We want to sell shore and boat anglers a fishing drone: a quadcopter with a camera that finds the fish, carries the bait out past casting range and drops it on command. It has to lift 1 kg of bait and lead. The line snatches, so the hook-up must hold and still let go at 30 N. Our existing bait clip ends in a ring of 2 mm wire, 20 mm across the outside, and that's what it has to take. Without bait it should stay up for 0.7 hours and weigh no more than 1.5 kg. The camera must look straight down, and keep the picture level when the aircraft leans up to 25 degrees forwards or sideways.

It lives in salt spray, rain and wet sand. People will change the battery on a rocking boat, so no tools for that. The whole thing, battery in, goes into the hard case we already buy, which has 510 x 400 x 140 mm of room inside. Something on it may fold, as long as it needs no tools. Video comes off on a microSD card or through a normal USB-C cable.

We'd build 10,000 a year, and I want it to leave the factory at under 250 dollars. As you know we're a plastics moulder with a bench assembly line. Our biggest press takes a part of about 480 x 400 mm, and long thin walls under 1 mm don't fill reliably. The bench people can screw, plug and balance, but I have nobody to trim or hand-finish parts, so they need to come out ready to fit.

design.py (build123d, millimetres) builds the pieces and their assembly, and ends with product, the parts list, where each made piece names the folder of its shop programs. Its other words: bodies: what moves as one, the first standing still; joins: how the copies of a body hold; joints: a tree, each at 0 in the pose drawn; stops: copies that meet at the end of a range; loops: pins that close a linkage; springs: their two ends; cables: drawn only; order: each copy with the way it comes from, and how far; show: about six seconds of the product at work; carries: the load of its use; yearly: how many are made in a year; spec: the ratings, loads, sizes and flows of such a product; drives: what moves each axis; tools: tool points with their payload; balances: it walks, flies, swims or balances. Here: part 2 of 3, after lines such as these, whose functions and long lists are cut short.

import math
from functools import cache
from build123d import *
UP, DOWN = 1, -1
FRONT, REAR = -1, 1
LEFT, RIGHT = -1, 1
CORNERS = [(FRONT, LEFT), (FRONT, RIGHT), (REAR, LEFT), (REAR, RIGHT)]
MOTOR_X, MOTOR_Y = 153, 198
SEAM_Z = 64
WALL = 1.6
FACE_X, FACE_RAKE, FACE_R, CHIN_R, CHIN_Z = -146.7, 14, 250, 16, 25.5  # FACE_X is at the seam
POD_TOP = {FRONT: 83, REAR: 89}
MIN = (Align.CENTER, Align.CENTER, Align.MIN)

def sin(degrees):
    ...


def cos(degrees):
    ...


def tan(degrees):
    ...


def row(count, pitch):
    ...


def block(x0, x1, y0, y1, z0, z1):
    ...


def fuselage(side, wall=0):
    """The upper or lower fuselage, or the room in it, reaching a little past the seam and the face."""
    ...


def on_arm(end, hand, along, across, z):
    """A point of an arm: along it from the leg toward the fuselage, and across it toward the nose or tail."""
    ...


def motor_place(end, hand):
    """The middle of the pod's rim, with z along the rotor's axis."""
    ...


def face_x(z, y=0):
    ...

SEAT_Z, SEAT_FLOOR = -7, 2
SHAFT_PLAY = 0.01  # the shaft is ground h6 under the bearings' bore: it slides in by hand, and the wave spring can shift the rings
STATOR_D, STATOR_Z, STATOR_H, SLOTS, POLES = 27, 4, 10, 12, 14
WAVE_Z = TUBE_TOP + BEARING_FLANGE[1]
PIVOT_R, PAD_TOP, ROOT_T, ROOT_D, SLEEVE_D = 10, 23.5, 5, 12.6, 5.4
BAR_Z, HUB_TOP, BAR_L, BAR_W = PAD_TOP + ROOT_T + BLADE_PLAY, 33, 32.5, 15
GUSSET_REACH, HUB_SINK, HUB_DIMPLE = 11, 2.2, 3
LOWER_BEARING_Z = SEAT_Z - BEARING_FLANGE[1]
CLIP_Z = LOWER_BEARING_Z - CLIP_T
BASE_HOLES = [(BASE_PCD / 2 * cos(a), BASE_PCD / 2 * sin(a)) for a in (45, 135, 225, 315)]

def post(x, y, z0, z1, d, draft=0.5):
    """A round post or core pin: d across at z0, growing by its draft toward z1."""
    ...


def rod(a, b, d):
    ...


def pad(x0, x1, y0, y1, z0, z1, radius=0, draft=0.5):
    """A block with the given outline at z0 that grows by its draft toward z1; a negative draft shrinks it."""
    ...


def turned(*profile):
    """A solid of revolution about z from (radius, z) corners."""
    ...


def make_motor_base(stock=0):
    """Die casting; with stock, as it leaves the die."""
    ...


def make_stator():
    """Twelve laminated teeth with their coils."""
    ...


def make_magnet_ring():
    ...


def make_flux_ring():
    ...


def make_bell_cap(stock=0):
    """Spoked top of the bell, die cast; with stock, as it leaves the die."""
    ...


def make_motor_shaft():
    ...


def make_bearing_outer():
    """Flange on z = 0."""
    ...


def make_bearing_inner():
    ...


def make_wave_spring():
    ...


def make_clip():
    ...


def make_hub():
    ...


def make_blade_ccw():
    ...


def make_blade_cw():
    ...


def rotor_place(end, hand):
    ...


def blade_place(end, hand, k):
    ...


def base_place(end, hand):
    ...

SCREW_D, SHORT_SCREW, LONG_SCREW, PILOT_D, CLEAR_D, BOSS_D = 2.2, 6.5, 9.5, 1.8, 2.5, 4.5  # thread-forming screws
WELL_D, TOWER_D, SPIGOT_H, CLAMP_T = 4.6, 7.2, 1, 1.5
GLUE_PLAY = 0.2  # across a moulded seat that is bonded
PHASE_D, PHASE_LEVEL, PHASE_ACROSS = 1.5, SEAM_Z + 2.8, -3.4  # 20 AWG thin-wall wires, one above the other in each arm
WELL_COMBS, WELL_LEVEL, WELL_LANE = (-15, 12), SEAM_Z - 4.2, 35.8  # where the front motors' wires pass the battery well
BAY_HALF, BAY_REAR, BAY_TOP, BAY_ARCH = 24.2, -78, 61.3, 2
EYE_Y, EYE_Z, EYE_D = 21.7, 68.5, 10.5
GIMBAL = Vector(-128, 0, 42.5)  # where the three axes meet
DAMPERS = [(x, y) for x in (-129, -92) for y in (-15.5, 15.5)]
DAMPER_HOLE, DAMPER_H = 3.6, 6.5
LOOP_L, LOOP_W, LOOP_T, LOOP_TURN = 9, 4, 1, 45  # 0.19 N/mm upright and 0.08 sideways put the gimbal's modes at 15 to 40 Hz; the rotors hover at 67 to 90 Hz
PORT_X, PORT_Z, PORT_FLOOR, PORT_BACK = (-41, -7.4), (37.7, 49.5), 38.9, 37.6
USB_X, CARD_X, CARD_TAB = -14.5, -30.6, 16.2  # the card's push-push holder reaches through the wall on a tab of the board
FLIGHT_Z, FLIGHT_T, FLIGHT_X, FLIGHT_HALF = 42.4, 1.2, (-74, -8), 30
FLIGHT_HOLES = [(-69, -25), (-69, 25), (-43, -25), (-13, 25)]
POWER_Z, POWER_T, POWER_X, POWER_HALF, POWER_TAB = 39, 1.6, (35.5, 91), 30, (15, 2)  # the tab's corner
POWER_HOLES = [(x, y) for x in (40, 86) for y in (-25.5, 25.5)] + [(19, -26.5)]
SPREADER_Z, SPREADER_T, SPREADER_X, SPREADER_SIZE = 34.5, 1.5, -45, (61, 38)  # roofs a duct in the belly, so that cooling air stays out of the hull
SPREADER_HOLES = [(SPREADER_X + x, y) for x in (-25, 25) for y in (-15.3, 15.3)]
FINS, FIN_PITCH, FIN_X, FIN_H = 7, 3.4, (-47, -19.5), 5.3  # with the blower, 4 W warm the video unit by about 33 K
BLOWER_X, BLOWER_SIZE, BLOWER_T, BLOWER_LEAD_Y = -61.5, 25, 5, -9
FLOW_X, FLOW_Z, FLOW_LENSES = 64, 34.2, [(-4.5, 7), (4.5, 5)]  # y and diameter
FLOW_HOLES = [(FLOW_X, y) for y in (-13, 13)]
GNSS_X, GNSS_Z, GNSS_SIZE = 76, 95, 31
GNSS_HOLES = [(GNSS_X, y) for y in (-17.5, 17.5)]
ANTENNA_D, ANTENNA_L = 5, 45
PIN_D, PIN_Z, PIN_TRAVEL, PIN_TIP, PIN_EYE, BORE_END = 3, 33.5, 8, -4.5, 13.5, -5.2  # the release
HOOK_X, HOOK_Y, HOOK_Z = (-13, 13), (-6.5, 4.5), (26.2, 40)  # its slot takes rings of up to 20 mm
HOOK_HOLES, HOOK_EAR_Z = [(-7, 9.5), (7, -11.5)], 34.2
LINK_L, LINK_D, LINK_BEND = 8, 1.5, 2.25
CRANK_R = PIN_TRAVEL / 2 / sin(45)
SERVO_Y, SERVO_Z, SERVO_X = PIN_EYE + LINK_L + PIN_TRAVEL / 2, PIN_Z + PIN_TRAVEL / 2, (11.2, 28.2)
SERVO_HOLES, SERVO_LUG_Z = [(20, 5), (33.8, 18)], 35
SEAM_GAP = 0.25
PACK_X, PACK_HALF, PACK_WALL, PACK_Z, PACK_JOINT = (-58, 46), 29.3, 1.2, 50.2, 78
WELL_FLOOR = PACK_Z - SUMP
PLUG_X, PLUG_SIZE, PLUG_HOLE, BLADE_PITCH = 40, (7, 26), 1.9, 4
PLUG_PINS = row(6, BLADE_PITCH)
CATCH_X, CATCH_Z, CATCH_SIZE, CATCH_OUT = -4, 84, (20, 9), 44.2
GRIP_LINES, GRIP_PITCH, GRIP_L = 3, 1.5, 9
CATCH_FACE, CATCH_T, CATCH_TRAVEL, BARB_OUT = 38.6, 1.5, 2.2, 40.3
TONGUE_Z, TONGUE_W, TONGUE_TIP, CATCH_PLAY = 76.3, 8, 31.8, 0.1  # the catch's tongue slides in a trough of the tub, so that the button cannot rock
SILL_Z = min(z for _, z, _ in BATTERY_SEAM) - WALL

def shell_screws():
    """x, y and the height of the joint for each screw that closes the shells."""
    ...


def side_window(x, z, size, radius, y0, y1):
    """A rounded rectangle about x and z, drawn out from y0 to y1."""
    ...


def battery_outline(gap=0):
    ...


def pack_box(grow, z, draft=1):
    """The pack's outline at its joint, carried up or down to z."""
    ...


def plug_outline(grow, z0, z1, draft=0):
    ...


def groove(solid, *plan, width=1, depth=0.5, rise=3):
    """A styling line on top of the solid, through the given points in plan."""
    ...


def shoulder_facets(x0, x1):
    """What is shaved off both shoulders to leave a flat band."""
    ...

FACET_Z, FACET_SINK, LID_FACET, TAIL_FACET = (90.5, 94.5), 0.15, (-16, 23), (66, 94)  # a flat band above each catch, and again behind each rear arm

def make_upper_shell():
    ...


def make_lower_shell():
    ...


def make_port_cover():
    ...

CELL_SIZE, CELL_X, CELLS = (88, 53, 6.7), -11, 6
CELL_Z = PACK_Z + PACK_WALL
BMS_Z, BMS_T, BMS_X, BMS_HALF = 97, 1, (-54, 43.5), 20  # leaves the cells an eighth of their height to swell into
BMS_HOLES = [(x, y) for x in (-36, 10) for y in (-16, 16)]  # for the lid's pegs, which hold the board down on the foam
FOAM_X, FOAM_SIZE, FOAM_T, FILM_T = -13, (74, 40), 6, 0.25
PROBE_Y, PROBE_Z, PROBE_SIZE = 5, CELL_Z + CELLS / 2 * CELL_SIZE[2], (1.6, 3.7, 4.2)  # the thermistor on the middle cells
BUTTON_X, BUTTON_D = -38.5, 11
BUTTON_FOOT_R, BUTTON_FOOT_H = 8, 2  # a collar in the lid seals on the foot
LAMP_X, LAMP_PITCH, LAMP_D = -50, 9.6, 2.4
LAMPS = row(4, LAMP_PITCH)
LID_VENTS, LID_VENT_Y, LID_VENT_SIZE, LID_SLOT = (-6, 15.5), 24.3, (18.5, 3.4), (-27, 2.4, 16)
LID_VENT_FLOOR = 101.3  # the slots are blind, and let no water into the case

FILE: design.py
LID_CREASE = [(-28, 38.2), (-10, 36), (6, 33.6), (22, 30.6), (31, 25.5), (35.5, 14), (36.5, 0)]  # rises from each skirt and crosses the top
WING_TOP, SPRING_D, SPRING_WIRE, SPRING_FREE = PACK_JOINT + 1.5, 4.5, 0.45, 19
SPRING_SEAT = PACK_HALF + 0.08
SPRING_L = CATCH_OUT - CATCH_T - SPRING_SEAT
SOCKET_H, FLANGE_DROP, BARB_PLAY = 11, 2.2, 0.2


def lid_vents(wall=0):
    """The four pockets; with a wall, what backs them inside, out to the case."""
    (long, wide), out = LID_VENT_SIZE, 2 * wall
    return [pad(x - long / 2 - wall, x + long / 2 + wall, hand * (LID_VENT_Y - wide / 2 - wall), hand * (LID_VENT_Y + wide / 2 + out), LID_VENT_FLOOR - wall, 112, 0.6, 2)
            for x in LID_VENTS for hand in (LEFT, RIGHT)]


@cache
def lid_outside():
    with BuildPart() as part:
        add(fuselage(UP))
        add(groove(fuselage(UP), *[(x, -y) for x, y in LID_CREASE], *LID_CREASE[-2::-1], width=1.1), mode=Mode.SUBTRACT)
        x, long, wide = LID_SLOT
        add(pad(x - long / 2, x + long / 2, -wide / 2, wide / 2, 105.9, 112, 0.8, 5), mode=Mode.SUBTRACT)
        add([*lid_vents(), *shoulder_facets(*LID_FACET)], mode=Mode.SUBTRACT)
    return part.part


def lid_openings():
    return [post(BUTTON_X, 0, 102.5, 110, BUTTON_D + 0.1), *[post(LAMP_X, y, 100.5, 108, LAMP_D + GLUE_PLAY + 0.05, 0) for y in LAMPS]]


def catch_window(hand, y0):
    return side_window(CATCH_X, CATCH_Z, (CATCH_SIZE[0] + 0.4, CATCH_SIZE[1] + 2 * CATCH_PLAY), 2.1, hand * y0, hand * 47)


def lid_features():
    """What hangs inside the lid: the upper part of the case, the board's pegs, the button's collar, the backs of the vents, the pads in front of the catches' flanges and the cradles for their springs."""
    case = pack_box(0, 112, 0.5) - pack_box(-PACK_WALL - 0.25, 112, -0.5)
    top = BMS_Z + BMS_T
    pegs = [post(x, y, top, 112, CLEAR_D + 0.9) + post(x, y, top, BMS_Z + 0.1, CLEAR_D - 0.2, -12) for x, y in BMS_HOLES]
    seal = top + BUTTON_FOOT_H - 0.3
    collar = post(BUTTON_X, 0, seal, 112, 2 * BUTTON_FOOT_R) - post(BUTTON_X, 0, seal, 113, 2 * BUTTON_FOOT_R - 2.3, -1)
    flange_top, lean = CATCH_Z + CATCH_SIZE[1] / 2 - FLANGE_DROP, tan(0.6)
    pads, cradles = [], []
    for hand in (LEFT, RIGHT):
        pads.append(pad(CATCH_X - 14, CATCH_X + 14, hand * (CATCH_FACE + (flange_top - 70) * lean), hand * 45, 70, 95, 0, 0.6) & battery_outline(SEAM_GAP))
        cradle = pad(CATCH_X - 3.7, CATCH_X + 3.7, hand * (PACK_HALF - 0.5), hand * (PACK_HALF + 1.2), CATCH_Z - SPRING_D / 2, 112, 0, 0.6)
        cradles.append(cradle - pad(CATCH_X - 2.4, CATCH_X + 2.4, hand * 25, hand * 35, CATCH_Z + SPRING_D / 2 + 0.05, PACK_JOINT, 0, 1))
    return [case, *pegs, collar, *lid_vents(1.2), *pads, *cradles]


def make_battery_lid():
    with BuildPart() as part:
        add(lid_outside())
        with BuildPart(mode=Mode.SUBTRACT):
            add(fuselage(UP, WALL))
            add(block(-170, 120, -60, 60, 40, 120) - battery_outline(SEAM_GAP))
            add(lid_features(), mode=Mode.SUBTRACT)
        add([*lid_openings(), catch_window(LEFT, 37), catch_window(RIGHT, 37)], mode=Mode.SUBTRACT)
    return part.part


def tongue_troughs():
    half, floor = TONGUE_W / 2 + 0.2, TONGUE_Z - CATCH_PLAY
    return [pad(CATCH_X - half, CATCH_X + half, hand * (PACK_HALF + 0.1), hand * CATCH_FACE, floor, WING_TOP + 1, 0, 1) for hand in (LEFT, RIGHT)]


def make_battery_tub():
    stop, rim = CATCH_FACE - CATCH_T - CATCH_TRAVEL, (CATCH_SIZE[0] - CATCH_T) / 2
    with BuildPart() as part:
        add(pack_box(0, PACK_Z, -1))
        add(pad(PACK_X[0] - 1.3, PACK_X[1] + 1.3, -PACK_HALF - 1.3, PACK_HALF + 1.3, WING_TOP, PACK_JOINT - 1.2, 3.3, -1))  # collar that locates the lid
        add(pad(CATCH_X - 11, CATCH_X + 11, -stop, stop, WING_TOP, PACK_JOINT - 0.2, 0.6, -1))  # wings that stop the catches
        add(pad(CATCH_X - TONGUE_W / 2 - 1.5, CATCH_X + TONGUE_W / 2 + 1.5, 0.1 - stop, stop - 0.1, PACK_JOINT, TONGUE_Z - CATCH_PLAY - PACK_WALL, 0.6, -1))
        add(tongue_troughs(), mode=Mode.SUBTRACT)
        for x in (CATCH_X - rim, CATCH_X + rim):  # ribs behind the buttons' rims keep a pressed catch upright, so that its barb stays clear
            add([pad(x - 0.7, x + 0.7, hand * (PACK_HALF + 0.5), hand * stop, WING_TOP, CATCH_Z + 4, 0, -0.6) for hand in (LEFT, RIGHT)])
        add([pack_box(0.12, WING_TOP + 1, 3), pack_box(-PACK_WALL, CELL_Z, -1), plug_outline(GLUE_PLAY / 2, PACK_Z - 1, CELL_Z + 1)], mode=Mode.SUBTRACT)
    return part.part


def make_catch():
    """The right-hand catch, about the middle of its button; the left one is the same, turned round."""
    back, (long, high) = CATCH_FACE - CATCH_T, CATCH_SIZE
    barb = SILL_Z - BARB_PLAY - CATCH_Z
    with BuildPart() as part:
        with BuildSketch(Plane.XZ.offset(-CATCH_FACE)):
            RectangleRounded(long, high, 2)
        extrude(amount=CATCH_FACE - CATCH_OUT, taper=1)
        chamfer(part.edges().group_by(Axis.Y)[-1], 1.1)
        with BuildSketch(Plane.XZ.offset(-CATCH_OUT)):
            with GridLocations(1, GRIP_PITCH, 1, GRIP_LINES):
                SlotOverall(GRIP_L, 0.7)
        extrude(amount=0.25, taper=20, mode=Mode.SUBTRACT)
        with BuildSketch(Plane.XZ.offset(-CATCH_FACE)):
            RectangleRounded(long, high, 2)
            with Locations((0, -FLANGE_DROP)):
                RectangleRounded(long + 4, high, 1)  # flange behind the skirt
            with Locations((0, (barb - 3.8) / 2)):
                Rectangle(10, 3.8 - barb)  # leg
        extrude(amount=CATCH_T)
        with BuildSketch(Plane.YZ):
            Polygon((CATCH_FACE, barb), (CATCH_FACE, barb - 3.8), (BARB_OUT, barb - 0.6), (BARB_OUT, barb), align=None)
        extrude(amount=5, both=True)
        with BuildSketch(Plane.XZ.offset(-back)):  # the leg's corners lead it into the sill's window
            for way in (-1, 1):
                Polygon(*[(way * 4, barb - 3.8), (way * 5, barb - 3.8), (way * 5, barb - 1.8)][::way], align=None)
        extrude(amount=back - BARB_OUT, mode=Mode.SUBTRACT)
        with BuildSketch(Plane.XZ.offset(-back)):
            with Locations((0, TONGUE_Z + CATCH_T / 2 - CATCH_Z)):
                Rectangle(TONGUE_W, CATCH_T)
        extrude(amount=back - TONGUE_TIP, taper=0.5)
        with BuildSketch(Plane.XZ.offset(-back)):
            RectangleRounded(long - 3, high - 3, 0.8)
        extrude(amount=back - CATCH_OUT + CATCH_T, taper=1, mode=Mode.SUBTRACT)
        add(post(0, 0, back + 1, CATCH_OUT - 1, 3.1, 1).rotate(Axis.X, -90))  # guides the spring
    return part.part


def make_catch_spring():
    with BuildPart() as part:
        Cylinder(SPRING_D / 2, SPRING_L, align=MIN)
        Hole(SPRING_D / 2 - SPRING_WIRE)
    return part.part


def make_button():
    """A key on a thin conical web and a foot that stands on the board; its plunger waits 0.5 above the switch."""
    key = BUTTON_D / 2 - 0.2
    with BuildPart() as part:
        with Locations((BUTTON_X, 0, BMS_Z + BMS_T)):
            add(turned((0, 3), (1.5, 3), (1.6, 4.5), (key - 0.55, 4.5), (6.2, 1.6), (6.3, 0), (BUTTON_FOOT_R + 0.1, 0), (BUTTON_FOOT_R, BUTTON_FOOT_H),
                       (6.65, BUTTON_FOOT_H), (key, 4.7), (key - 0.1, 12), (0, 12)))
        add(fuselage(UP), mode=Mode.INTERSECT)
    return part.part


def make_light_guide():
    low = BMS_Z + BMS_T + 1.4
    with BuildPart() as part:
        add([post(LAMP_X, y, 106, low, LAMP_D - 0.05, 0.55) for y in LAMPS])
        add(fuselage(UP), mode=Mode.INTERSECT)
        add(pad(LAMP_X - 2, LAMP_X + 2, LAMPS[0] - 2.5, LAMPS[-1] + 2.5, low, low + 1.6, 1, -1))
    return part.part


def make_cell():
    with BuildPart() as part:
        Box(*CELL_SIZE, align=MIN)
        fillet(part.edges().filter_by(Axis.X), 2)
    return part.part


def make_cell_insulator():
    with BuildPart() as part:
        with BuildSketch():
            RectangleRounded(*CELL_SIZE[:2], 3)
        extrude(amount=FILM_T)
    return part.part


def make_foam_pad():
    with BuildPart() as part:
        with BuildSketch():
            RectangleRounded(*FOAM_SIZE, 3)
        extrude(amount=FOAM_T)
    return part.part


def make_thermistor():
    with BuildPart() as part:
        Box(*PROBE_SIZE, align=(Align.MIN, Align.CENTER, Align.CENTER))
        fillet(part.edges().group_by(Axis.X)[-1], 0.8)
    return part.part


def contact_blades(grow, z0, z1, draft=0):
    return [pad(PLUG_X - 2 - grow, PLUG_X + 2 + grow, y - 0.4, y + 0.4, z0, z1, 0, draft) for y in PLUG_PINS]


def make_battery_plug():
    with BuildPart() as part:
        add(plug_outline(0, POWER_Z + POWER_T, PACK_Z - 0.2))
        chamfer(part.edges().group_by(Axis.Z)[-1], 0.4)
        add([*contact_blades(0, PACK_Z - 1, PACK_Z + 6), *contact_blades(0, PACK_Z + 6, PACK_Z + 7, -15)])
        add([post(PLUG_X, y, POWER_Z - 1, POWER_Z + POWER_T, PLUG_HOLE - 0.2, 0) for y in PLUG_PINS])
    return part.part


def make_battery_socket():
    with BuildPart() as part:
        add([plug_outline(0, PACK_Z, PACK_Z + SOCKET_H), plug_outline(0.7, CELL_Z, CELL_Z + 1.5)])
        add([*contact_blades(0.2, PACK_Z, PACK_Z + 8), *contact_blades(0.2, PACK_Z + 1, PACK_Z, 27)], mode=Mode.SUBTRACT)
    return part.part


def make_plug_gasket():
    # Lies on the well's floor and hugs the plug; the pack presses its lip down
    base, lip = WELL_FLOOR + 0.7, PACK_Z + 0.3
    with BuildPart() as part:
        add([plug_outline(2, WELL_FLOOR, base, -2), plug_outline(1, base, lip, 33)])
        add([plug_outline(-0.1, WELL_FLOOR, base), plug_outline(0.3, base, lip, 33)], mode=Mode.SUBTRACT)
    return part.part


# ---------------------------------------------------------------- boards and units
USB_EDGE, CARD_EDGE = 1 - PORT_BACK, 0.05 - PORT_FLOOR
VIDEO_SIZE, VIDEO_Z = (36, 34), SPREADER_Z + SPREADER_T


def board(corners, thickness, holes, radius=1.5):
    with BuildPart() as part:
        with BuildSketch() as outline:
            Polygon(*corners, align=None)
            fillet(outline.vertices(), radius)
            with Locations(*holes):
                Circle(CLEAR_D / 2, mode=Mode.SUBTRACT)
        extrude(amount=thickness)
    return part.part


def make_flight_board():
    (front, rear), half, left, right = FLIGHT_X, FLIGHT_HALF, CARD_X - CARD_TAB / 2, CARD_X + CARD_TAB / 2
    return board([(front, -half), (left, -half), (left, CARD_EDGE), (right, CARD_EDGE), (right, USB_EDGE), (rear, USB_EDGE), (rear, half), (front, half)], FLIGHT_T, FLIGHT_HOLES, 0.8)


def make_power_board():
    (front, rear), half, (x, y) = POWER_X, POWER_HALF, POWER_TAB
    with BuildPart() as part:
        add(board([(x, -half), (rear, -half), (rear, half), (front, half), (front, y), (x, y)], POWER_T, POWER_HOLES))
        with Locations(*[(PLUG_X, y, POWER_T) for y in PLUG_PINS]):
            Hole(PLUG_HOLE / 2)
    return part.part


def make_battery_board():
    front, rear = BMS_X
    return board([(front, -BMS_HALF), (rear, -BMS_HALF), (rear, BMS_HALF), (front, BMS_HALF)], BMS_T, BMS_HOLES)


def make_heat_spreader():
    """A die-cast plate with fins underneath."""
    long, wide = SPREADER_SIZE
    with BuildPart() as part:
        add(pad(-long / 2, long / 2, -wide / 2, wide / 2, SPREADER_T, 0, 3, -3))
        add([pad(FIN_X[0] - SPREADER_X, FIN_X[1] - SPREADER_X, y - 0.5, y + 0.5, -FIN_H, 0, 0.45, 3.5) for y in row(FINS, FIN_PITCH)])
        fillet([edge for root in part.faces().filter_by(Plane.XY).sort_by(Axis.Z)[-2].inner_wires() for edge in root.edges()], 0.5)
        add([post(x - SPREADER_X, y, SPREADER_T, 0, CLEAR_D + 0.1, 5) for x, y in SPREADER_HOLES], mode=Mode.SUBTRACT)
        add(pad(-long / 2 - 3, 2 - long / 2, BLOWER_LEAD_Y - 1.5, BLOWER_LEAD_Y + 1.5, SPREADER_T, 0, 1, 5), mode=Mode.SUBTRACT)  # way for the blower's lead
    return part.part


def make_blower():
    """Hangs from z = 0, draws from below and blows toward +x."""
    half = BLOWER_SIZE / 2
    with BuildPart() as part:
        add(pad(-half, half, -half, half, 0, -BLOWER_T, 1.5, 0))
        add([post(0, 0, -0.6, 0.6 - BLOWER_T, BLOWER_SIZE - 2, 0), post(0, 0, -1, -BLOWER_T, 17, 0), block(0, half, 2 - half, half - 2, -0.6, 0.6 - BLOWER_T)], mode=Mode.SUBTRACT)
        add(post(0, 0, 0, 0.8 - BLOWER_T, 10, 0))
    return part.part


def make_video_unit():
    x, y = VIDEO_SIZE[0] / 2, VIDEO_SIZE[1] / 2
    with BuildPart() as part:
        add([pad(-x, x, -y, y, 0, 1.2, 1.5, 0), pad(1.5 - x, 1, 1.5 - y, y - 1.5, 1.2, 4.6, 1, 0), pad(2.5, x - 1.5, 1.5 - y, y - 1.5, 1.2, 4, 1, 0)])
    return part.part


SHIELD_T, GNSS_BOARD = 0.3, 1.2


def gnss_plate(thickness):
    with BuildPart() as part:
        with BuildSketch():
            RectangleRounded(GNSS_SIZE, 2 * GNSS_HOLES[1][1] + 9, 3)
            with Locations(*[(0, y) for _, y in GNSS_HOLES]):
                Circle(CLEAR_D / 2, mode=Mode.SUBTRACT)
        extrude(amount=thickness)
    return part.part


def make_receiver_shield():
    return gnss_plate(SHIELD_T)


def make_receiver():
    with BuildPart() as part:
        add([gnss_plate(GNSS_BOARD), pad(-12.5, 12.5, -12.5, 12.5, GNSS_BOARD, GNSS_BOARD + 4, 2, 0)])
    return part.part


def make_flow_sensor():
    with BuildPart() as part:
        add([pad(-7, 7, -16, 16, 0, 1.2, 2, 0), pad(-6, 6, -9.5, 9.5, 0, -4.6, 1, 0)])
        add([post(0, y, -4, -7.2, d, 0) for y, d in FLOW_LENSES])
        with Locations(*[(0, y, 1.2) for _, y in FLOW_HOLES]):
            Hole(CLEAR_D / 2)
    return part.part


def make_eye():
    """Vision sensor; its window is raked like the face, and the origin is the window's middle."""
    with BuildPart() as part:
        add(rod((-3, 0, 0), (5.5, 0, 0), EYE_D - GLUE_PLAY))
        split(bisect_by=Plane((0, 0, 0), z_dir=(cos(FACE_RAKE), 0, sin(FACE_RAKE))))
        add(block(5.5, 7.5, -3.5, 3.5, -3.5, 3.5))
    return part.part


def make_antenna():
    with BuildPart() as part:
        Cylinder(ANTENNA_D / 2, ANTENNA_L, align=MIN)
        chamfer(part.edges().filter_by(GeomType.CIRCLE), 0.6)
    return part.part


# ---------------------------------------------------------------- gimbal, drawn about the point where its axes meet
SMALL_MOTOR_D, SMALL_MOTOR_L, SMALL_PCD, SMALL_BORE = 12.5, 7, 8, 3.2  # the bores pass each lead with its plug, 2.6 x 1, endways
SMALL_CLEAR, SMALL_SCREW = 1.8, 4  # M1.6 screws
BARREL_R, BARREL_HALF, CASE_WALL = 8.3, 11.3, 1.2
SNOUT_X, SNOUT_W, SNOUT_H, BEZEL_T, LENS_Y, LENS_D = -12, 17.3, 12, 1, 1.7, 7.2
CHEEK_IN, CHEEK_OUT, CHEEK_R, CHEEK_WEB, CAP_T, CAP_LAP = 11.7, 15.9, 7.75, 1.2, 0.46, 0.8

FORK_BACK, FORK_T, FORK_HALF, FORK_CABLE_X = 13.5, 2.2, 4.5, 9.6
ARM_T, ARM_W, ARM_CABLE_Z = 2, 14, 13.5
ARM_X = FORK_BACK + SMALL_MOTOR_L
PLATE_Z, PLATE_T, PLATE_EAR = BAY_TOP + WALL + DAMPER_H, 1.52, 4.5
ARM_TOP = PLATE_Z - SMALL_MOTOR_L - GIMBAL.Z
PIVOT_BEARING, PIVOT_PIN = (3, 7, 3), 8  # 683 on a dowel
PIVOT_PIN_D = PIVOT_BEARING[0] - SHAFT_PLAY  # slides into the bearing by hand, as no anvil reaches into the closed camera
ROLL_STOP_Z, ROLL_STOP_W = 8.8, 5  # a finger of the pan arm meets the fork's back at 40 degrees each way, before the camera reaches the leads
SMALL_HOLES = (-SMALL_PCD / 2, SMALL_PCD / 2)

PAN_MOTOR = Location(Plane(GIMBAL + (0, 0, ARM_TOP + SMALL_MOTOR_L), x_dir=(0, 1, 0), z_dir=(0, 0, -1)))
ROLL_MOTOR = Location(Plane(GIMBAL + (ARM_X, 0, 0), x_dir=(0, 0, 1), z_dir=(-1, 0, 0)))
TILT_MOTOR = Location(Plane(GIMBAL + (0, -CHEEK_IN, 0), x_dir=(0, 0, 1), z_dir=(0, 1, 0)))


def make_small_stator():
    with BuildPart() as part:
        add(turned((SMALL_BORE / 2, 0), (6, 0), (6, 0.8), (5.2, 0.8), (5.2, 4.2), (SMALL_BORE / 2, 4.2)))
        add([post(x, 0, 0, 3.6, 1.6, 0) for x in SMALL_HOLES], mode=Mode.SUBTRACT)
    return part.part


def make_small_rotor():
    r = SMALL_MOTOR_D / 2
    with BuildPart() as part:
        add(turned((5.25, 0.85), (r, 0.85), (r, SMALL_MOTOR_L), (SMALL_BORE / 2, SMALL_MOTOR_L), (SMALL_BORE / 2, 4.25), (5.25, 4.25)))
        add([post(x, 0, 4, SMALL_MOTOR_L, 1.6, 0) for x in SMALL_HOLES], mode=Mode.SUBTRACT)
    return part.part


def snout(inset, x0, x1, taper=0):
    with BuildPart() as part:
        with BuildSketch(Plane.YZ.offset(x0)) as outline:
            Circle(SNOUT_W / 2 - inset)
            Rectangle(SNOUT_W, SNOUT_H - 2 * inset, mode=Mode.INTERSECT)
            fillet(outline.vertices(), 3 - inset)
        extrude(amount=x1 - x0, taper=taper)
    return part.part


def along_x(y0, y1, way, draft=0.6):
    """A slab between y0 and y1 that narrows from the camera's joint toward its front or back."""
    return pad(-10, 10, y0, y1, 0, 14, draft=-draft).rotate(Axis.Y, 90 * way)


def camera_half(way):
    motor_end, seat = SMALL_MOTOR_L - CHEEK_IN, BARREL_HALF - PIVOT_BEARING[2]
    with BuildPart() as part:
        add(rod((0, -BARREL_HALF, 0), (0, BARREL_HALF, 0), 2 * BARREL_R))
        add(along_x(-BARREL_HALF, BARREL_HALF, way), mode=Mode.INTERSECT)
        if way == FRONT:
            add(snout(-0.1, -1, SNOUT_X, 0.6))
            add([snout(CASE_WALL, 0, SNOUT_X + BEZEL_T + 1, 0.6), snout(1, SNOUT_X, SNOUT_X + BEZEL_T)], mode=Mode.SUBTRACT)
            add(rod((SNOUT_X, LENS_Y, 0), (-5, LENS_Y, 0), LENS_D + GLUE_PLAY), mode=Mode.SUBTRACT)
        add(rod((0, -6, 0), (0, seat, 0), 2 * (BARREL_R - CASE_WALL)) & along_x(motor_end, seat - 0.9, way), mode=Mode.SUBTRACT)
        add([rod((0, -12, 0), (0, -4, 0), SMALL_MOTOR_D + GLUE_PLAY), rod((0, seat, 0), (0, 12, 0), PIVOT_BEARING[1] + GLUE_PLAY), rod((0, 6, 0), (0, 12, 0), 5.4)], mode=Mode.SUBTRACT)
    return part.part


def make_camera_front():
    return camera_half(FRONT)


def make_camera_back():
    return camera_half(REAR)


def make_bezel():
    with BuildPart() as part:
        add(snout(1 + GLUE_PLAY / 2, SNOUT_X, SNOUT_X + BEZEL_T))
        add(rod((SNOUT_X, LENS_Y, 0), (0, LENS_Y, 0), LENS_D + GLUE_PLAY), mode=Mode.SUBTRACT)
    return part.part


def make_camera_module():
    with BuildPart() as part:
        add(turned((0, 0.3), (2, 0.5), (2.6, 0.9), (3, 0), (LENS_D / 2, 0), (LENS_D / 2, 8), (0, 8)).moved(Location((SNOUT_X, LENS_Y, 0), (0, 90, 0))))
        add([block(-4, 2, LENS_Y - 4.2, LENS_Y + 4.2, -4.2, 4.2), block(2, 3, LENS_Y - 5.2, LENS_Y + 5.2, -5.2, 5.2)])
    return part.part


def make_pivot_outer():
    return turned((2.2, 0), (PIVOT_BEARING[1] / 2, 0), (PIVOT_BEARING[1] / 2, PIVOT_BEARING[2]), (2.2, PIVOT_BEARING[2]))


def make_pivot_inner():
    return turned((PIVOT_BEARING[0] / 2, 0), (2.15, 0), (2.15, PIVOT_BEARING[2]), (PIVOT_BEARING[0] / 2, PIVOT_BEARING[2]))


def make_pivot_pin():
    with BuildPart() as part:
        Cylinder(PIVOT_PIN_D / 2, PIVOT_PIN, align=MIN)
        chamfer(part.edges().filter_by(GeomType.CIRCLE), 0.3)
    return part.part


def keyhole(grow):
    """The recess in the fork's cheek for the screws' heads and the cable."""
    with BuildSketch() as outline:
        Circle(SMALL_PCD / 2 + 1.8 + grow)
        SlotCenterPoint((FORK_CABLE_X / 2, 0), (FORK_CABLE_X, 0), SMALL_BORE + 0.4 + 2 * grow)
        fillet([v for v in outline.vertices() if 3 < v.X < 8], 0.8)
    return outline.sketch


def make_fork():
    inner = FORK_BACK - FORK_T
    with BuildPart() as part:
        with BuildSketch() as plan:
            Polygon((-9, -CHEEK_OUT), (FORK_BACK, -CHEEK_OUT), (FORK_BACK, CHEEK_OUT), (-9, CHEEK_OUT), (-9, CHEEK_IN), (inner, CHEEK_IN), (inner, -CHEEK_IN), (-9, -CHEEK_IN), align=None)
            fillet(plan.vertices().group_by(Axis.X)[-1], 1.8)
        extrude(amount=CHEEK_R + 1, both=True, taper=0.5)
        with BuildPart(mode=Mode.INTERSECT):
            with BuildSketch(Plane.XZ):
                Circle(CHEEK_R)
                Polygon((2, -CHEEK_R + 0.4), (FORK_BACK + 1, -FORK_HALF), (FORK_BACK + 1, FORK_HALF), (2, CHEEK_R - 0.4), align=None)
            extrude(amount=CHEEK_OUT + 1, both=True)
            add(rod((inner - 1, 0, 0), (FORK_BACK + 1, 0, 0), SMALL_MOTOR_D))
        add(extrude(Plane.XZ.offset(CHEEK_IN + CHEEK_WEB) * keyhole(0), amount=4, mode=Mode.PRIVATE), mode=Mode.SUBTRACT)
        for start, stop in (((0, -CHEEK_OUT, 0), (0, -10, 0)), ((10, 0, 0), (15, 0, 0))):
            add([rod(Vector(start) + (0, 0, z), Vector(stop) + (0, 0, z), SMALL_CLEAR if z else SMALL_BORE) for z in (0, *SMALL_HOLES)], mode=Mode.SUBTRACT)
        add([rod((FORK_CABLE_X, -CHEEK_OUT, 0), (FORK_CABLE_X, -10, 0), SMALL_BORE), rod((0, 10, 0), (0, CHEEK_OUT + 1, 0), PIVOT_BEARING[0] + GLUE_PLAY)], mode=Mode.SUBTRACT)
    return part.part


def make_fork_cap():
    with BuildPart() as part:
        extrude(keyhole(CAP_LAP), amount=CAP_T)
    return part.part


def make_pan_arm():
    back, low, r, tip = ARM_X + ARM_T, ARM_TOP - ARM_T, ARM_W / 2, FORK_BACK - FORK_T
    with BuildPart() as part:
        with BuildSketch(Plane.XZ) as side:
            Polygon((ARM_X, -r - 1), (back, -r - 1), (back, ARM_TOP), (-r - 1, ARM_TOP), (-r - 1, low), (ARM_X, low), align=None)
            fillet(side.vertices().sort_by_distance((back, ARM_TOP, 0))[0], 2.5 + ARM_T)
            fillet(side.vertices().sort_by_distance((ARM_X, low, 0))[0], 2.5)
        extrude(amount=r + 1, both=True, taper=0.5)
        with BuildPart(mode=Mode.INTERSECT):
            add([block(0, back + 1, -r, r, 0, ARM_TOP + 1), rod((0, 0, 1), (0, 0, ARM_TOP + 1), ARM_W), rod((10, 0, 0), (back + 1, 0, 0), ARM_W)])
        with BuildSketch(Plane.XZ):  # roll stop
            with Locations((tip, ROLL_STOP_Z)):
                RectangleRounded(ARM_X + ARM_T / 2 - tip, ARM_T, 0.5, align=(Align.MIN, Align.MIN))
        extrude(amount=ROLL_STOP_W / 2, both=True, taper=0.5)
        add([rod((ARM_X - 1, 0, z), (back + 1, 0, z), SMALL_CLEAR if z in SMALL_HOLES else SMALL_BORE) for z in (0, ARM_CABLE_Z, *SMALL_HOLES)], mode=Mode.SUBTRACT)
        add([post(0, y, low - 1, ARM_TOP + 1, SMALL_CLEAR if y else SMALL_BORE, 0) for y in (0, *SMALL_HOLES)], mode=Mode.SUBTRACT)
    return part.part


def plate_outline():
    """Corners of the gimbal's plate with their radii, about the pan axis."""
    front, rear, y = DAMPERS[0][0] - GIMBAL.X - PLATE_EAR, DAMPERS[-1][0] - GIMBAL.X + PLATE_EAR, DAMPERS[-1][1] + PLATE_EAR
    half = [(front, y, 3), (front + 11, y, 3), (12, 9, 3), (22, 9, 3), (rear - 11, y, 3), (rear, y, 3), (rear, y - 9, 3), (rear - 9, 4, 3)]
    return [(x, -y, r) for x, y, r in half] + half[::-1]


def plate_holes():
    return [(x - GIMBAL.X, y, DAMPER_HOLE) for x, y in DAMPERS] + [(0, y, SMALL_CLEAR if y else SMALL_BORE) for y in (0, *SMALL_HOLES)]


def make_gimbal_plate():
    with BuildPart() as part:
        with BuildSketch() as outline:
            Polygon(*[c[:2] for c in plate_outline()], align=None)
            fillet(outline.vertices(), plate_outline()[0][2])
            for x, y, d in plate_holes():
                with Locations((x, y)):
                    Circle(d / 2, mode=Mode.SUBTRACT)
        extrude(amount=PLATE_T)
    return part.part


def make_cable_bush():
    """Its collar lies on z = 0; its slit goes over the leads."""
    r = SMALL_BORE / 2 - 0.03
    with BuildPart() as part:
        add(turned((1.25, -PLATE_T), (r, -PLATE_T), (r, 0), (2.1, 0), (2.1, 0.4), (1.6, 0.4), (1.25, 0)))
        add(block(-3, 0, -0.4, 0.4, -2, 1), mode=Mode.SUBTRACT)
    return part.part


def make_damper():
    """A soft loop that stands on the bay's ceiling, with a head below that and another above the plate."""
    neck = DAMPER_HOLE / 2
    with BuildPart() as part:
        with BuildSketch(Plane.XZ):
            with Locations((0, DAMPER_H / 2)):
                Ellipse(LOOP_L / 2, DAMPER_H / 2 - 0.2)
                Ellipse(LOOP_L / 2 - LOOP_T, DAMPER_H / 2 - 0.2 - LOOP_T, mode=Mode.SUBTRACT)
        extrude(amount=LOOP_W / 2, both=True)
        for z, way, grip in ((0, DOWN, WALL), (DAMPER_H, UP, PLATE_T)):
            stud = [(0, -0.7), (2.3, -0.7), (2.6, 0), (neck, 0), (neck, grip), (2.5, grip), (2.5, grip + 0.4), (neck, grip + 1.1), (0, grip + 1.1)]
            add(turned(*[(r, z + way * h) for r, h in stud]))
    return part.part


# ---------------------------------------------------------------- payload release
GUIDE_END, SLOT_HALF, PIN_TAIL = 10.5, 2.5, PIN_EYE + 2.5
LINK_X = PIN_D / 2 + 0.1 + LINK_BEND
CRANK_X = LINK_X + LINK_BEND + 0.1
SPLINE_D, SPLINE_FLATS, SPLINE_X = 4, 3.2, SERVO_X[0] - 3.3


def make_release_housing():
    with BuildPart() as part:
        for z in HOOK_Z:
            add(pad(*HOOK_X, *HOOK_Y, HOOK_EAR_Z, z, 1.5, -0.7))
        for z in (PIN_Z - 3, PIN_Z + 3):
            add(pad(-3, 3, 0, GUIDE_END, HOOK_EAR_Z, z, 0, -0.7))
        with BuildSketch(Plane.XY.offset(HOOK_EAR_Z)):
            for x, y in HOOK_HOLES:
                SlotCenterPoint((x * 0.8, y * 0.6), (x, y), 6.4)
        extrude(amount=CLAMP_T)
        add(pad(HOOK_X[0] + 2, HOOK_X[1] - 2, -SLOT_HALF, SLOT_HALF, HOOK_Z[1] - 2, HOOK_Z[0] - 1, 1, 0.7), mode=Mode.SUBTRACT)  # the load's loop hangs in here
        add(rod((0, BORE_END, PIN_Z), (0, GUIDE_END + 1, PIN_Z), PIN_D + 0.2), mode=Mode.SUBTRACT)
        with Locations(*[(x, y, HOOK_EAR_Z + CLAMP_T) for x, y in HOOK_HOLES]):
            Hole(CLEAR_D / 2)
    return part.part


def make_release_pin():
    """From its tip along z."""
    with BuildPart() as part:
        Cylinder(PIN_D / 2, PIN_TAIL - PIN_TIP, align=MIN)
        chamfer(part.edges().filter_by(GeomType.CIRCLE), 0.4)
        add(rod((-PIN_D, 0, PIN_EYE - PIN_TIP), (PIN_D, 0, PIN_EYE - PIN_TIP), LINK_D + 0.1), mode=Mode.SUBTRACT)
    return part.part


def link_path():
    return [(-PIN_D / 2 - 0.8, 0, 0), (LINK_X, 0, 0), (LINK_X, LINK_L, 0), (CRANK_X + 2.8, LINK_L, 0)]


def make_release_link():
    with BuildPart() as part:
        with BuildLine() as path:
            FilletPolyline(*link_path(), radius=LINK_BEND)
        with BuildSketch(Plane.YZ.offset(link_path()[0][0])):
            Circle(LINK_D / 2)
        sweep(path=path.line)
    return part.part


def spline_end(x0, x1):
    return rod((x0, 0, 0), (x1, 0, 0), SPLINE_D) & block(x0, x1, -SPLINE_FLATS / 2, SPLINE_FLATS / 2, -SPLINE_D, SPLINE_D)


def make_crank():
    eye = -CRANK_R * sin(45)
    with BuildPart() as part:
        with BuildSketch(Plane.YZ.offset(CRANK_X)):
            SlotCenterPoint((eye / 2, eye / 2), (eye, eye), 4.2)
        extrude(amount=2)
        add(post(0, 0, CRANK_X, SERVO_X[0] - 0.3, 6.6, -0.7).rotate(Axis.Y, 90))
        add([spline_end(SPLINE_X, SERVO_X[0]), rod((0, 0, 0), (SERVO_X[0], 0, 0), 2.2), rod((0, eye, eye), (SERVO_X[0], eye, eye), LINK_D + 0.2)], mode=Mode.SUBTRACT)
    return part.part


def make_servo_case():
    """A flat micro servo, 23.5 x 17 x 8, about its output's axis."""
    with BuildPart() as part:
        add(pad(*SERVO_X, -17.5, 6, -4, 4, 1, 0))
        with BuildSketch(Plane.XY.offset(SERVO_LUG_Z - SERVO_Z)):
            for x, y in SERVO_HOLES:
                SlotCenterPoint(((x + sum(SERVO_X) / 2) / 2, (y - SERVO_Y - 7.5) / 2), (x, y - SERVO_Y), 5.4)
        extrude(amount=CLAMP_T)
        add([post(x, y - SERVO_Y, -5, 5, CLEAR_D, 0) for x, y in SERVO_HOLES], mode=Mode.SUBTRACT)
        add(rod((0, 0, 0), (SERVO_X[0] + 4, 0, 0), SPLINE_D + 0.1), mode=Mode.SUBTRACT)
    return part.part


def make_servo_output():
    with BuildPart() as part:
        add([spline_end(SPLINE_X, SERVO_X[0]), rod((SERVO_X[0], 0, 0), (SERVO_X[0] + 3.95, 0, 0), SPLINE_D)])
        add(rod((0, 0, 0), (SPLINE_X + 4.5, 0, 0), 2), mode=Mode.SUBTRACT)
    return part.part


# ---------------------------------------------------------------- screws
def screw(d, length, head_d, head_h, key=0, point=0):
    """Pan head with a cross recess, or with a hexagon socket of size key; the shank points to -z."""
    r, tip = head_d / 2, point or d / 8
    with BuildPart() as part:
        add(turned((0, -length), (0.2 if point else d / 2 - tip, -length), (d / 2, tip - length), (d / 2, 0), (r, 0), (r, head_h * 0.4), (r * 0.85, head_h * 0.8), (r * 0.55, head_h), (0, head_h)))
        with BuildSketch(Plane.XY.offset(head_h)):
            if key:
                RegularPolygon(key / 2, 6, major_radius=False)
            else:
                Rectangle(r, d / 5)
                Rectangle(d / 5, r)
        extrude(amount=-head_h * 0.65, mode=Mode.SUBTRACT)
    return part.part


def make_short_screw():
    return screw(SCREW_D, SHORT_SCREW, 4.2, 1.8, point=1.7)


def make_long_screw():
    return screw(SCREW_D, LONG_SCREW, 4.2, 1.8, point=1.7)


def make_motor_screw():
    return screw(2.5, 6, 5, 2.1)


def make_blade_screw():
    return screw(3, 12, 5.7, 1.65, key=2)


def make_gimbal_screw():
    return screw(1.6, SMALL_SCREW, 3.2, 1.3)


def make_crank_screw():
    return screw(2, 5, 4, 1.6)


# ---------------------------------------------------------------- wiring
PHASES, PHASE_PITCH = ("black", "red", "yellow"), 3  # Micro-Fit sockets
PACK_WIRE_D, GIMBAL_LEAD_D = 3, 0.8  # 16 AWG silicone wire; a bundle of fine coaxial cores, bought with its plug
MOTOR_SOCKETS = {(end, hand): ({FRONT: 55, REAR: 73.4}[end], hand * 25.6) for end, hand in CORNERS}
LINK_Y = -11.5
FLIGHT_SOCKETS = {"link": (FLIGHT_X[1], LINK_Y), "servo": (FLIGHT_X[1], 13), "flow": (FLIGHT_X[1], 5), "receiver": (-25, FLIGHT_HALF), "video": (-56, -FLIGHT_HALF), "blower": (-69.5, -17.5),
                  "pan": (-70, -9.5), "roll": (-70, 0), "tilt": (-70, 9.5), "camera": (-70, 17.6)}
PACK_PADS = {"plus": (PLUG_X, -8), "minus": (PLUG_X, 8), "data": (PLUG_X + 1, 0), "thermistor": (PLUG_X - 1.8, 0), "balance": (PLUG_X - 4.5, 0),
             "cell plus": (PLUG_X - 2.5, -15.5), "cell minus": (PLUG_X - 2.5, 15.5)}


def lead(d, finish, points, bodies="frame"):
    """A cable from corner to corner, each corner rounded to a little over three diameters; bodies names the one that carries each corner."""
    points = [Vector(p) for p in points]
    bodies = [bodies] * len(points) if isinstance(bodies, str) else bodies
    ways = [(b - a).normalized() for a, b in zip(points, points[1:])]
    through = [(bodies[0], points[0], ways[0])]
    for body, corner, before, after in zip(bodies[1:], points[1:], ways, ways[1:]):
        back = max(3.15 * d * tan(before.get_angle(after) / 2), 1.2 * d)
        through += [(body, corner - before * back, before), (body, corner + after * back, after)]
    through.append((bodies[-1], points[-1], ways[-1]))
    return {"d": d, "finish": finish, "through": [[body, [round(v, 2) for v in p], [round(v, 3) for v in way]] for body, p, way in through]}


def cores(d, finishes, points, pitch, body="frame"):
    """Wires that run side by side."""
    return [lead(d, f"{finish} rubber", [Vector(p) + Vector(pitch) * (k - (len(finishes) - 1) / 2) for p in points], body) for k, finish in enumerate(finishes)]


def phase_wire(end, hand, k):
    level, (x, y) = PHASE_LEVEL + 1.6 * k, MOTOR_SOCKETS[end, hand]
    in_notch = lambda z: (base_place(end, hand) * Pos(12, 1.6 * k * end * hand, z)).position
    in_arm = [in_notch(STATOR_Z - 1.5), in_notch(level - POD_TOP[end] - end * 1), on_arm(end, hand, 26, PHASE_ACROSS, level), on_arm(end, hand, 150, PHASE_ACROSS, level)]
    x += PHASE_PITCH * k
    if end == FRONT:
        low = WELL_LEVEL + 1.6 * k
        in_body = [on_arm(end, hand, 172, -7, level), (-38, hand * WELL_LANE, low), (x, hand * WELL_LANE, low), (x, y, low)]
    else:
        in_body = [on_arm(end, hand, 184, 8, level), (x, y, level)]
    return lead(PHASE_D, f"{PHASES[k]} rubber", [*in_arm, *in_body, (x, y, POWER_Z + POWER_T + 9)])


def aerial_lead(hand):
    level, x, z = SEAM_Z - 2.5, SPREADER_X - 3, VIDEO_Z + 2.4
    way = [on_arm(FRONT, hand, *p) for p in ((0, 0, WALL + ANTENNA_L), (0, 0, level), (24, 4.8, level), (140, 4.8, level), (160, 1.5, level), (180, 1.5, level))]
    return lead(1.1, "grey rubber", [*way, (x, hand * 35, 52), (x, hand * 34, z), (x, hand * (VIDEO_SIZE[1] / 2 - 1.5), z)])


def to_video_unit(y, top):
    """Down ahead of the flight board, to a socket in the front of the video unit."""
    x, z = FLIGHT_X[0] - 1.1, VIDEO_Z + 3
    return [(x, y, top), (x, y, z), (SPREADER_X - VIDEO_SIZE[0] / 2 + 1.5, y, z)]


def gimbal_leads():
    groove_y, behind, above = -CHEEK_OUT + 1.1, ARM_X + ARM_T + 3, PLATE_Z + PLATE_T + 3.6
    way = [(0, LENS_Y - 4.2, 0), (0, groove_y, 0), (FORK_CABLE_X + 0.2, groove_y, 0), (FORK_CABLE_X + 0.2, 0, 0), (behind, 0, 0), (behind, 0, ARM_CABLE_Z), (0, 0, ARM_CABLE_Z)]
    way = [GIMBAL + p for p in way] + [Vector(GIMBAL.X, 0, above)]
    carriers = ["camera"] + 3 * ["fork"] + 3 * ["pan arm"] + ["frame"]
    to_socket = lambda name, lane, top: [(FLIGHT_SOCKETS[name][0], lane, top), (*FLIGHT_SOCKETS[name], 54), (*FLIGHT_SOCKETS[name], FLIGHT_Z + FLIGHT_T + 1)]

    def branch(finish, body, start, first, place, lane, end):
        """From its start on that body it joins the common way at the corner numbered first, in its place of the bundle, and passes the nose screw in its lane."""
        shift = Vector(place) * GIMBAL_LEAD_D * 0.52
        points = [p + shift for p in [GIMBAL + start, *way[first:]]] + [(-98, lane, above), *end]
        return lead(GIMBAL_LEAD_D, f"{finish} rubber", points, [body, *carriers[first:]] + ["frame"] * (1 + len(end)))

    under, picture_y = PLATE_Z - 0.5, 5.5
    return [
        lead(GIMBAL_LEAD_D, "black rubber", [(GIMBAL.X + 4.2, -4.2, under), (-112, -6.5, under), *to_socket("pan", -6.5, under)]),
        branch("red", "pan arm", (ARM_X - 0.4, 0, 0), 4, (-1, -1, -1), -5.5, to_socket("roll", -5.5, above)),
        branch("yellow", "fork", (0, 0.4 - CHEEK_IN, 0), 1, (-1, 1, -1), 7, to_socket("tilt", 7, above)),
        branch("blue", "camera", (0, LENS_Y - 4.2, 0), 1, (1, 1, 1), 8.5, to_socket("camera", 8.5, above)),
        branch("grey", "camera", (0, LENS_Y - 4.2, 0), 1, (1, -1, 1), picture_y, to_video_unit(picture_y, above)),
    ]


def signal_leads():
    z, socket, eye_z = FLIGHT_Z + FLIGHT_T + 1.6, FLIGHT_SOCKETS, EYE_Z - 2
    eyes = [lead(0.8, "black rubber", [(face_x(EYE_Z, EYE_Y) + 7.8, hand * EYE_Y, eye_z), (-85, hand * EYE_Y, eye_z), *to_video_unit(hand * 11.5, eye_z)]) for hand in (LEFT, RIGHT)]
    (x, y), front, link_z = socket["video"], FLIGHT_X[0] - 0.8, POWER_Z + POWER_T + 1
    return [
        *eyes,
        *cores(1.1, ["black"] * 2 + ["white"] * 8 + ["red"] * 2, [(*socket["link"], z - 0.6), (0, LINK_Y, z - 0.6), (9, LINK_Y, link_z), (POWER_TAB[0] + 0.5, LINK_Y, link_z)], (0, 1.5, 0)),
        *cores(0.9, ("brown", "red", "orange"), [(14, socket["servo"][1], SERVO_Z + 4), (14, socket["servo"][1], z), (*socket["servo"], z)], (0, 1, 0)),
        lead(1.2, "blue rubber", [(FLOW_X - 6, 0, 31.8), (15.5, 0, 31.8), (14.5, socket["flow"][1], 40), (9, socket["flow"][1], z), (*socket["flow"], z)]),
        *cores(1, ("green", "black"), [(GNSS_X - GNSS_SIZE / 2, 10, GNSS_Z), (55, 10, GNSS_Z - 3), (55, 14, 70), (52, 14, 45.5), (40, 19, 44), (25, 35, 46), (socket["receiver"][0], 36, z), (*socket["receiver"], z)], (0.8, 0, 0.8)),
        lead(0.3, "white rubber", [(x, 1.5 - VIDEO_SIZE[1] / 2, VIDEO_Z + 2), (x, y - 3, VIDEO_Z + 2), (x, y - 3, z - 0.6), (x, y, z - 0.6)]),
        *cores(0.6, ("black", "red"), [(front, BLOWER_LEAD_Y, SPREADER_Z - 1), (front, BLOWER_LEAD_Y, 50), (front, socket["blower"][1], 53), (*socket["blower"], 53), (*socket["blower"], z + 2.7)], (0, 0.7, 0)),
    ]


def pack_leads():
    tab_x, socket_top = CELL_X + CELL_SIZE[0] / 2, PACK_Z + SOCKET_H
    level = lambda k: CELL_Z + CELL_SIZE[2] * (k + 0.5)
    links = [lead(0.9, "nickel", [(tab_x, y, level(k)), (tab_x + 3.2, y, level(k)), (tab_x + 3.2, y, level(k + 1)), (tab_x, y, level(k + 1))], "battery")
             for k in range(CELLS - 1) for y in [22 * (-1) ** k]]
    down = [lead(d, finish, [(*PACK_PADS[name], BMS_Z), (*PACK_PADS[name], socket_top)], "battery") for name, d, finish in (("plus", PACK_WIRE_D, "red rubber"), ("minus", PACK_WIRE_D, "black rubber"), ("data", 1, "white rubber"))]
    # The cells lie face up and face down in turn, so both free tabs of the stack are on the left; the minus lead crosses over along the lowest cell
    plus, minus, face = PACK_PADS["cell plus"], PACK_PADS["cell minus"], tab_x + PACK_WIRE_D / 2
    up = [lead(PACK_WIRE_D, "black rubber", [(face, plus[1], level(0)), (face, minus[1], level(0)), (*minus, BMS_Z)], "battery"),
          lead(PACK_WIRE_D, "red rubber", [(face, plus[1], level(CELLS - 1)), (*plus, BMS_Z)], "battery")]
    x, y = PACK_PADS["balance"]
    bead = tab_x + PROBE_SIZE[0] / 2, PROBE_Y
    probe = cores(0.4, ("blue", "blue"), [(*bead, PROBE_Z + PROBE_SIZE[2] / 2), (*bead, 82), (*PACK_PADS["thermistor"], 91), (*PACK_PADS["thermistor"], BMS_Z)], (0, 1.45, 0), "battery")
    return [*links, *down, *up, *probe, lead(0.7, "yellow rubber", [(tab_x, y, level(3)), (x, y, level(3)), (x, y, BMS_Z)], "battery")]


# ---------------------------------------------------------------- assembly
FLIP = Rot(180, 0, 0)
ANTICLOCKWISE = [corner for corner in CORNERS if corner[0] != corner[1]]
CLOCKWISE = [corner for corner in CORNERS if corner[0] == corner[1]]
CATCHES = [Location((CATCH_X, 0, CATCH_Z), (0, 0, turn)) for turn in (180, 0)]
BLADE_SWING = 90
CELL_TOP = CELL_Z + CELLS * CELL_SIZE[2]
LONG_JOBS = ("shells", "flight board", "power board")


def bearing_places():
    return [motor_place(*corner) * place for corner in CORNERS for place in (Pos(0, 0, LOWER_BEARING_Z), Pos(0, 0, WAVE_Z) * FLIP)]


def tapping_screws():
    """Each thread-forming screw's place, under the name of what it holds."""
    down = lambda holes, z: [Pos(x, y, z) for x, y in holes]
    up = lambda holes, z: [Pos(x, y, z) * FLIP for x, y in holes]
    return {
        "shells": [Pos(x, y, z - CLAMP_T) * FLIP for x, y, z in shell_screws()],
        "receiver": up(GNSS_HOLES, GNSS_Z - GNSS_BOARD - SHIELD_T),
        "flight board": down(FLIGHT_HOLES, FLIGHT_Z + FLIGHT_T),
        "power board": down(POWER_HOLES, POWER_Z + POWER_T),
        "spreader": down(SPREADER_HOLES, SPREADER_Z + SPREADER_T),
        "flow sensor": down(FLOW_HOLES, FLOW_Z + 1.2),
        "release": down(HOOK_HOLES, HOOK_EAR_Z + CLAMP_T),
        "servo": down(SERVO_HOLES, SERVO_LUG_Z + CLAMP_T),
    }


def screw_places(long):
    """The long or the short thread-forming screws, each with its job."""
    return [(job, place) for job, places in tapping_screws().items() if (job in LONG_JOBS) == long for place in places]


def gimbal_screws():
    """Two for each of: pan stator, pan rotor, roll stator, roll rotor, tilt stator."""
    behind, ahead = lambda t: Pos(0, 0, -t) * FLIP, lambda t: Pos(0, 0, SMALL_MOTOR_L + t)
    faces = (PAN_MOTOR, behind(PLATE_T)), (PAN_MOTOR, ahead(ARM_T)), (ROLL_MOTOR, behind(ARM_T)), (ROLL_MOTOR, ahead(FORK_T)), (TILT_MOTOR, behind(CHEEK_WEB))
    return [motor * Pos(x, 0, 0) * face for motor, face in faces for x in SMALL_HOLES]


if __name__ == "__main__":
    base, stator, magnets, ring, cap, shaft = make_motor_base(), make_stator(), make_magnet_ring(), make_flux_ring(), make_bell_cap(), make_motor_shaft()
    outer, inner, clip, hub, ccw, cw = make_bearing_outer(), make_bearing_inner(), make_clip(), make_hub(), make_blade_ccw(), make_blade_cw()
    wave, catch, spring, cell, eye, antenna = make_wave_spring(), make_catch(), make_catch_spring(), make_cell(), make_eye(), make_antenna()
    small_stator, small_rotor, fork_cap, damper = make_small_stator(), make_small_rotor(), make_fork_cap(), make_damper()
    long_screw, short_screw, motor_screw, blade_screw, gimbal_screw = make_long_screw(), make_short_screw(), make_motor_screw(), make_blade_screw(), make_gimbal_screw()
    servo, pivot = Pos(0, SERVO_Y, SERVO_Z), Pos(GIMBAL + (0, BARREL_HALF, 0)) * Rot(90, 0, 0)
    assembly = Compound(children=[
        Location() * make_lower_shell(),  # Lower shell-1
        Location() * make_upper_shell(),  # Upper shell-1
        Location() * make_port_cover(),  # Port cover-1
        *[base_place(*c) * base for c in CORNERS],  # Motor base
        *[base_place(*c) * stator for c in CORNERS],  # Stator
        *[place * outer for place in bearing_places()],  # Bearing outer ring
        *[place * inner for place in bearing_places()],  # Bearing inner ring
        *[rotor_place(*c) * shaft for c in CORNERS],  # Motor shaft
        *[rotor_place(*c) * Pos(0, 0, WAVE_Z) * wave for c in CORNERS],  # Wave spring
        *[rotor_place(*c) * cap for c in CORNERS],  # Bell cap
        *[rotor_place(*c) * ring for c in CORNERS],  # Flux ring
        *[rotor_place(*c) * magnets for c in CORNERS],  # Magnet ring
        *[motor_place(*c) * Pos(0, 0, CLIP_Z) * clip for c in CORNERS],  # Shaft clip
        *[rotor_place(*c) * hub for c in CORNERS],  # Hub
        *[blade_place(*c, k) * ccw for c in ANTICLOCKWISE for k in (0, 1)],  # Anticlockwise blade
        *[blade_place(*c, k) * cw for c in CLOCKWISE for k in (0, 1)],  # Clockwise blade
        *[rotor_place(*c) * Pos(x, 0, HUB_TOP - HUB_SINK) * blade_screw for c in CORNERS for x in (PIVOT_R, -PIVOT_R)],  # Blade screw
        *[base_place(*c) * Pos(x, y, SEAT_Z - SEAT_FLOOR) * FLIP * motor_screw for c in CORNERS for x, y in BASE_HOLES],  # Motor screw
        Location() * make_battery_lid(),  # Battery lid-1
        Location() * make_battery_tub(),  # Battery tub-1
        *[Pos(CELL_X, 0, CELL_Z + k * CELL_SIZE[2]) * cell for k in range(CELLS)],  # Cell
        Pos(CELL_X, 0, CELL_TOP) * make_cell_insulator(),  # Cell insulator-1
        Pos(FOAM_X, 0, CELL_TOP + FILM_T) * make_foam_pad(),  # Foam pad-1
        Pos(CELL_X + CELL_SIZE[0] / 2, PROBE_Y, PROBE_Z) * make_thermistor(),  # Thermistor-1
        Pos(0, 0, BMS_Z) * make_battery_board(),  # Battery board-1
        Location() * make_button(),  # Power button-1
        Location() * make_light_guide(),  # Light guide-1
        Location() * make_battery_socket(),  # Battery socket-1
        *[place * catch for place in CATCHES],  # Catch
        *[place * Pos(0, SPRING_SEAT, 0) * Rot(-90, 0, 0) * spring for place in CATCHES],  # Catch spring
        Pos(0, 0, POWER_Z) * make_power_board(),  # Power board-1

        Location() * make_battery_plug(),  # Battery plug-1
        Location() * make_plug_gasket(),  # Plug gasket-1
        Pos(0, 0, FLIGHT_Z) * make_flight_board(),  # Flight board-1
        Pos(SPREADER_X, 0, SPREADER_Z) * make_heat_spreader(),  # Heat spreader-1
        Pos(BLOWER_X, 0, SPREADER_Z) * make_blower(),  # Blower-1
        Pos(SPREADER_X, 0, VIDEO_Z) * make_video_unit(),  # Video unit-1
        Pos(GNSS_X, 0, GNSS_Z - GNSS_BOARD) * make_receiver(),  # Satellite receiver-1
        Pos(GNSS_X, 0, GNSS_Z - GNSS_BOARD - SHIELD_T) * make_receiver_shield(),  # Receiver shield-1
        Pos(FLOW_X, 0, FLOW_Z) * make_flow_sensor(),  # Flow sensor-1
        *[Pos(face_x(EYE_Z, EYE_Y) + 0.4, hand * EYE_Y, EYE_Z) * eye for hand in (LEFT, RIGHT)],  # Vision sensor
        *[Pos(FRONT * MOTOR_X, hand * MOTOR_Y, WALL) * antenna for hand in (LEFT, RIGHT)],  # Antenna
        *[Pos(x, y, BAY_TOP + WALL) * Rot(0, 0, way * LOOP_TURN) * damper for (x, y), way in zip(DAMPERS, (1, -1, -1, 1))],  # Damper
        Pos(GIMBAL.X, 0, PLATE_Z) * make_gimbal_plate(),  # Gimbal plate-1
        Pos(GIMBAL.X, 0, PLATE_Z + PLATE_T) * make_cable_bush(),  # Cable bush-1
        *[place * small_stator for place in (PAN_MOTOR, ROLL_MOTOR, TILT_MOTOR)],  # Gimbal stator
        *[place * small_rotor for place in (PAN_MOTOR, ROLL_MOTOR, TILT_MOTOR)],  # Gimbal rotor
        Pos(GIMBAL) * make_pan_arm(),  # Pan arm-1
        Pos(GIMBAL) * make_fork(),  # Fork-1
        *[Pos(GIMBAL + (0, hand * CHEEK_OUT, 0)) * Rot(-90 * hand, 0, 0) * fork_cap for hand in (LEFT, RIGHT)],  # Fork cap
        Pos(GIMBAL) * make_camera_front(),  # Camera front-1
        Pos(GIMBAL) * make_camera_back(),  # Camera back-1
        Pos(GIMBAL) * make_bezel(),  # Camera bezel-1
        Pos(GIMBAL) * make_camera_module(),  # Camera module-1
        pivot * make_pivot_outer(),  # Pivot bearing outer ring-1
        pivot * make_pivot_inner(),  # Pivot bearing inner ring-1
        Pos(GIMBAL + (0, CHEEK_OUT, 0)) * Rot(90, 0, 0) * make_pivot_pin(),  # Pivot pin-1
        *[place * gimbal_screw for place in gimbal_screws()],  # Gimbal screw
        Location() * make_release_housing(),  # Release housing-1
        Pos(0, PIN_TIP, PIN_Z) * Rot(-90, 0, 0) * make_release_pin(),  # Release pin-1
        Pos(0, PIN_EYE, PIN_Z) * make_release_link(),  # Release link-1
        servo * make_crank(),  # Release crank-1
        servo * make_servo_case(),  # Servo case-1
        servo * make_servo_output(),  # Servo output-1
        servo * Pos(CRANK_X, 0, 0) * Rot(0, -90, 0) * make_crank_screw(),  # Crank screw-1
        *[place * long_screw for _, place in screw_places(True)],  # Long tapping screw
        *[place * short_screw for _, place in screw_places(False)],  # Short tapping screw
    ])


# ---------------------------------------------------------------- product
X, Y, Z = Vector(1, 0, 0), Vector(0, 1, 0), Vector(0, 0, 1)
ROTOR_NAMES = dict(zip(CORNERS, ("front left", "front right", "rear left", "rear right")))


def copies(name, *numbers):
    return [f"{name}-{n}" for n in numbers]


def screws_of(job):
    long = job in LONG_JOBS
    return [f"{'Long' if long else 'Short'} tapping screw-{k}" for k, (name, _) in enumerate(screw_places(long), 1) if name == job]


def put(names, way=None, travel=25, **more):
    step = {"put": [names] if isinstance(names, str) else names, **more}
    return {**step, "from": list(way), "travel": travel} if way else step


def made(name, material, finish, **more):
    return {name: {"folder": name.lower().replace(" ", "_"), "material": material, "finish": finish, **more}}


def bought(name, what, material, finish, grams, **more):
    return {name: {"bought": what, "material": material, "finish": finish, "grams": grams, **more}}


def tapped(d, pitch, holes):
    return [{"male": False, "d": d, "pitch": pitch, "from": list(a), "to": list(b)} for a, b in holes]


def rotor_axis(corner):
    return Plane(motor_place(*corner)).z_dir


def blades_of(corner):
    name, corners = ("Clockwise blade", CLOCKWISE) if corner in CLOCKWISE else ("Anticlockwise blade", ANTICLOCKWISE)
    return copies(name, 2 * corners.index(corner) + 1, 2 * corners.index(corner) + 2)


bodies, joints, drives, joins, stops, motor_steps, seat_steps, propeller_steps = {"frame": ["Lower shell-1"]}, [], [], [], [], [], [], []
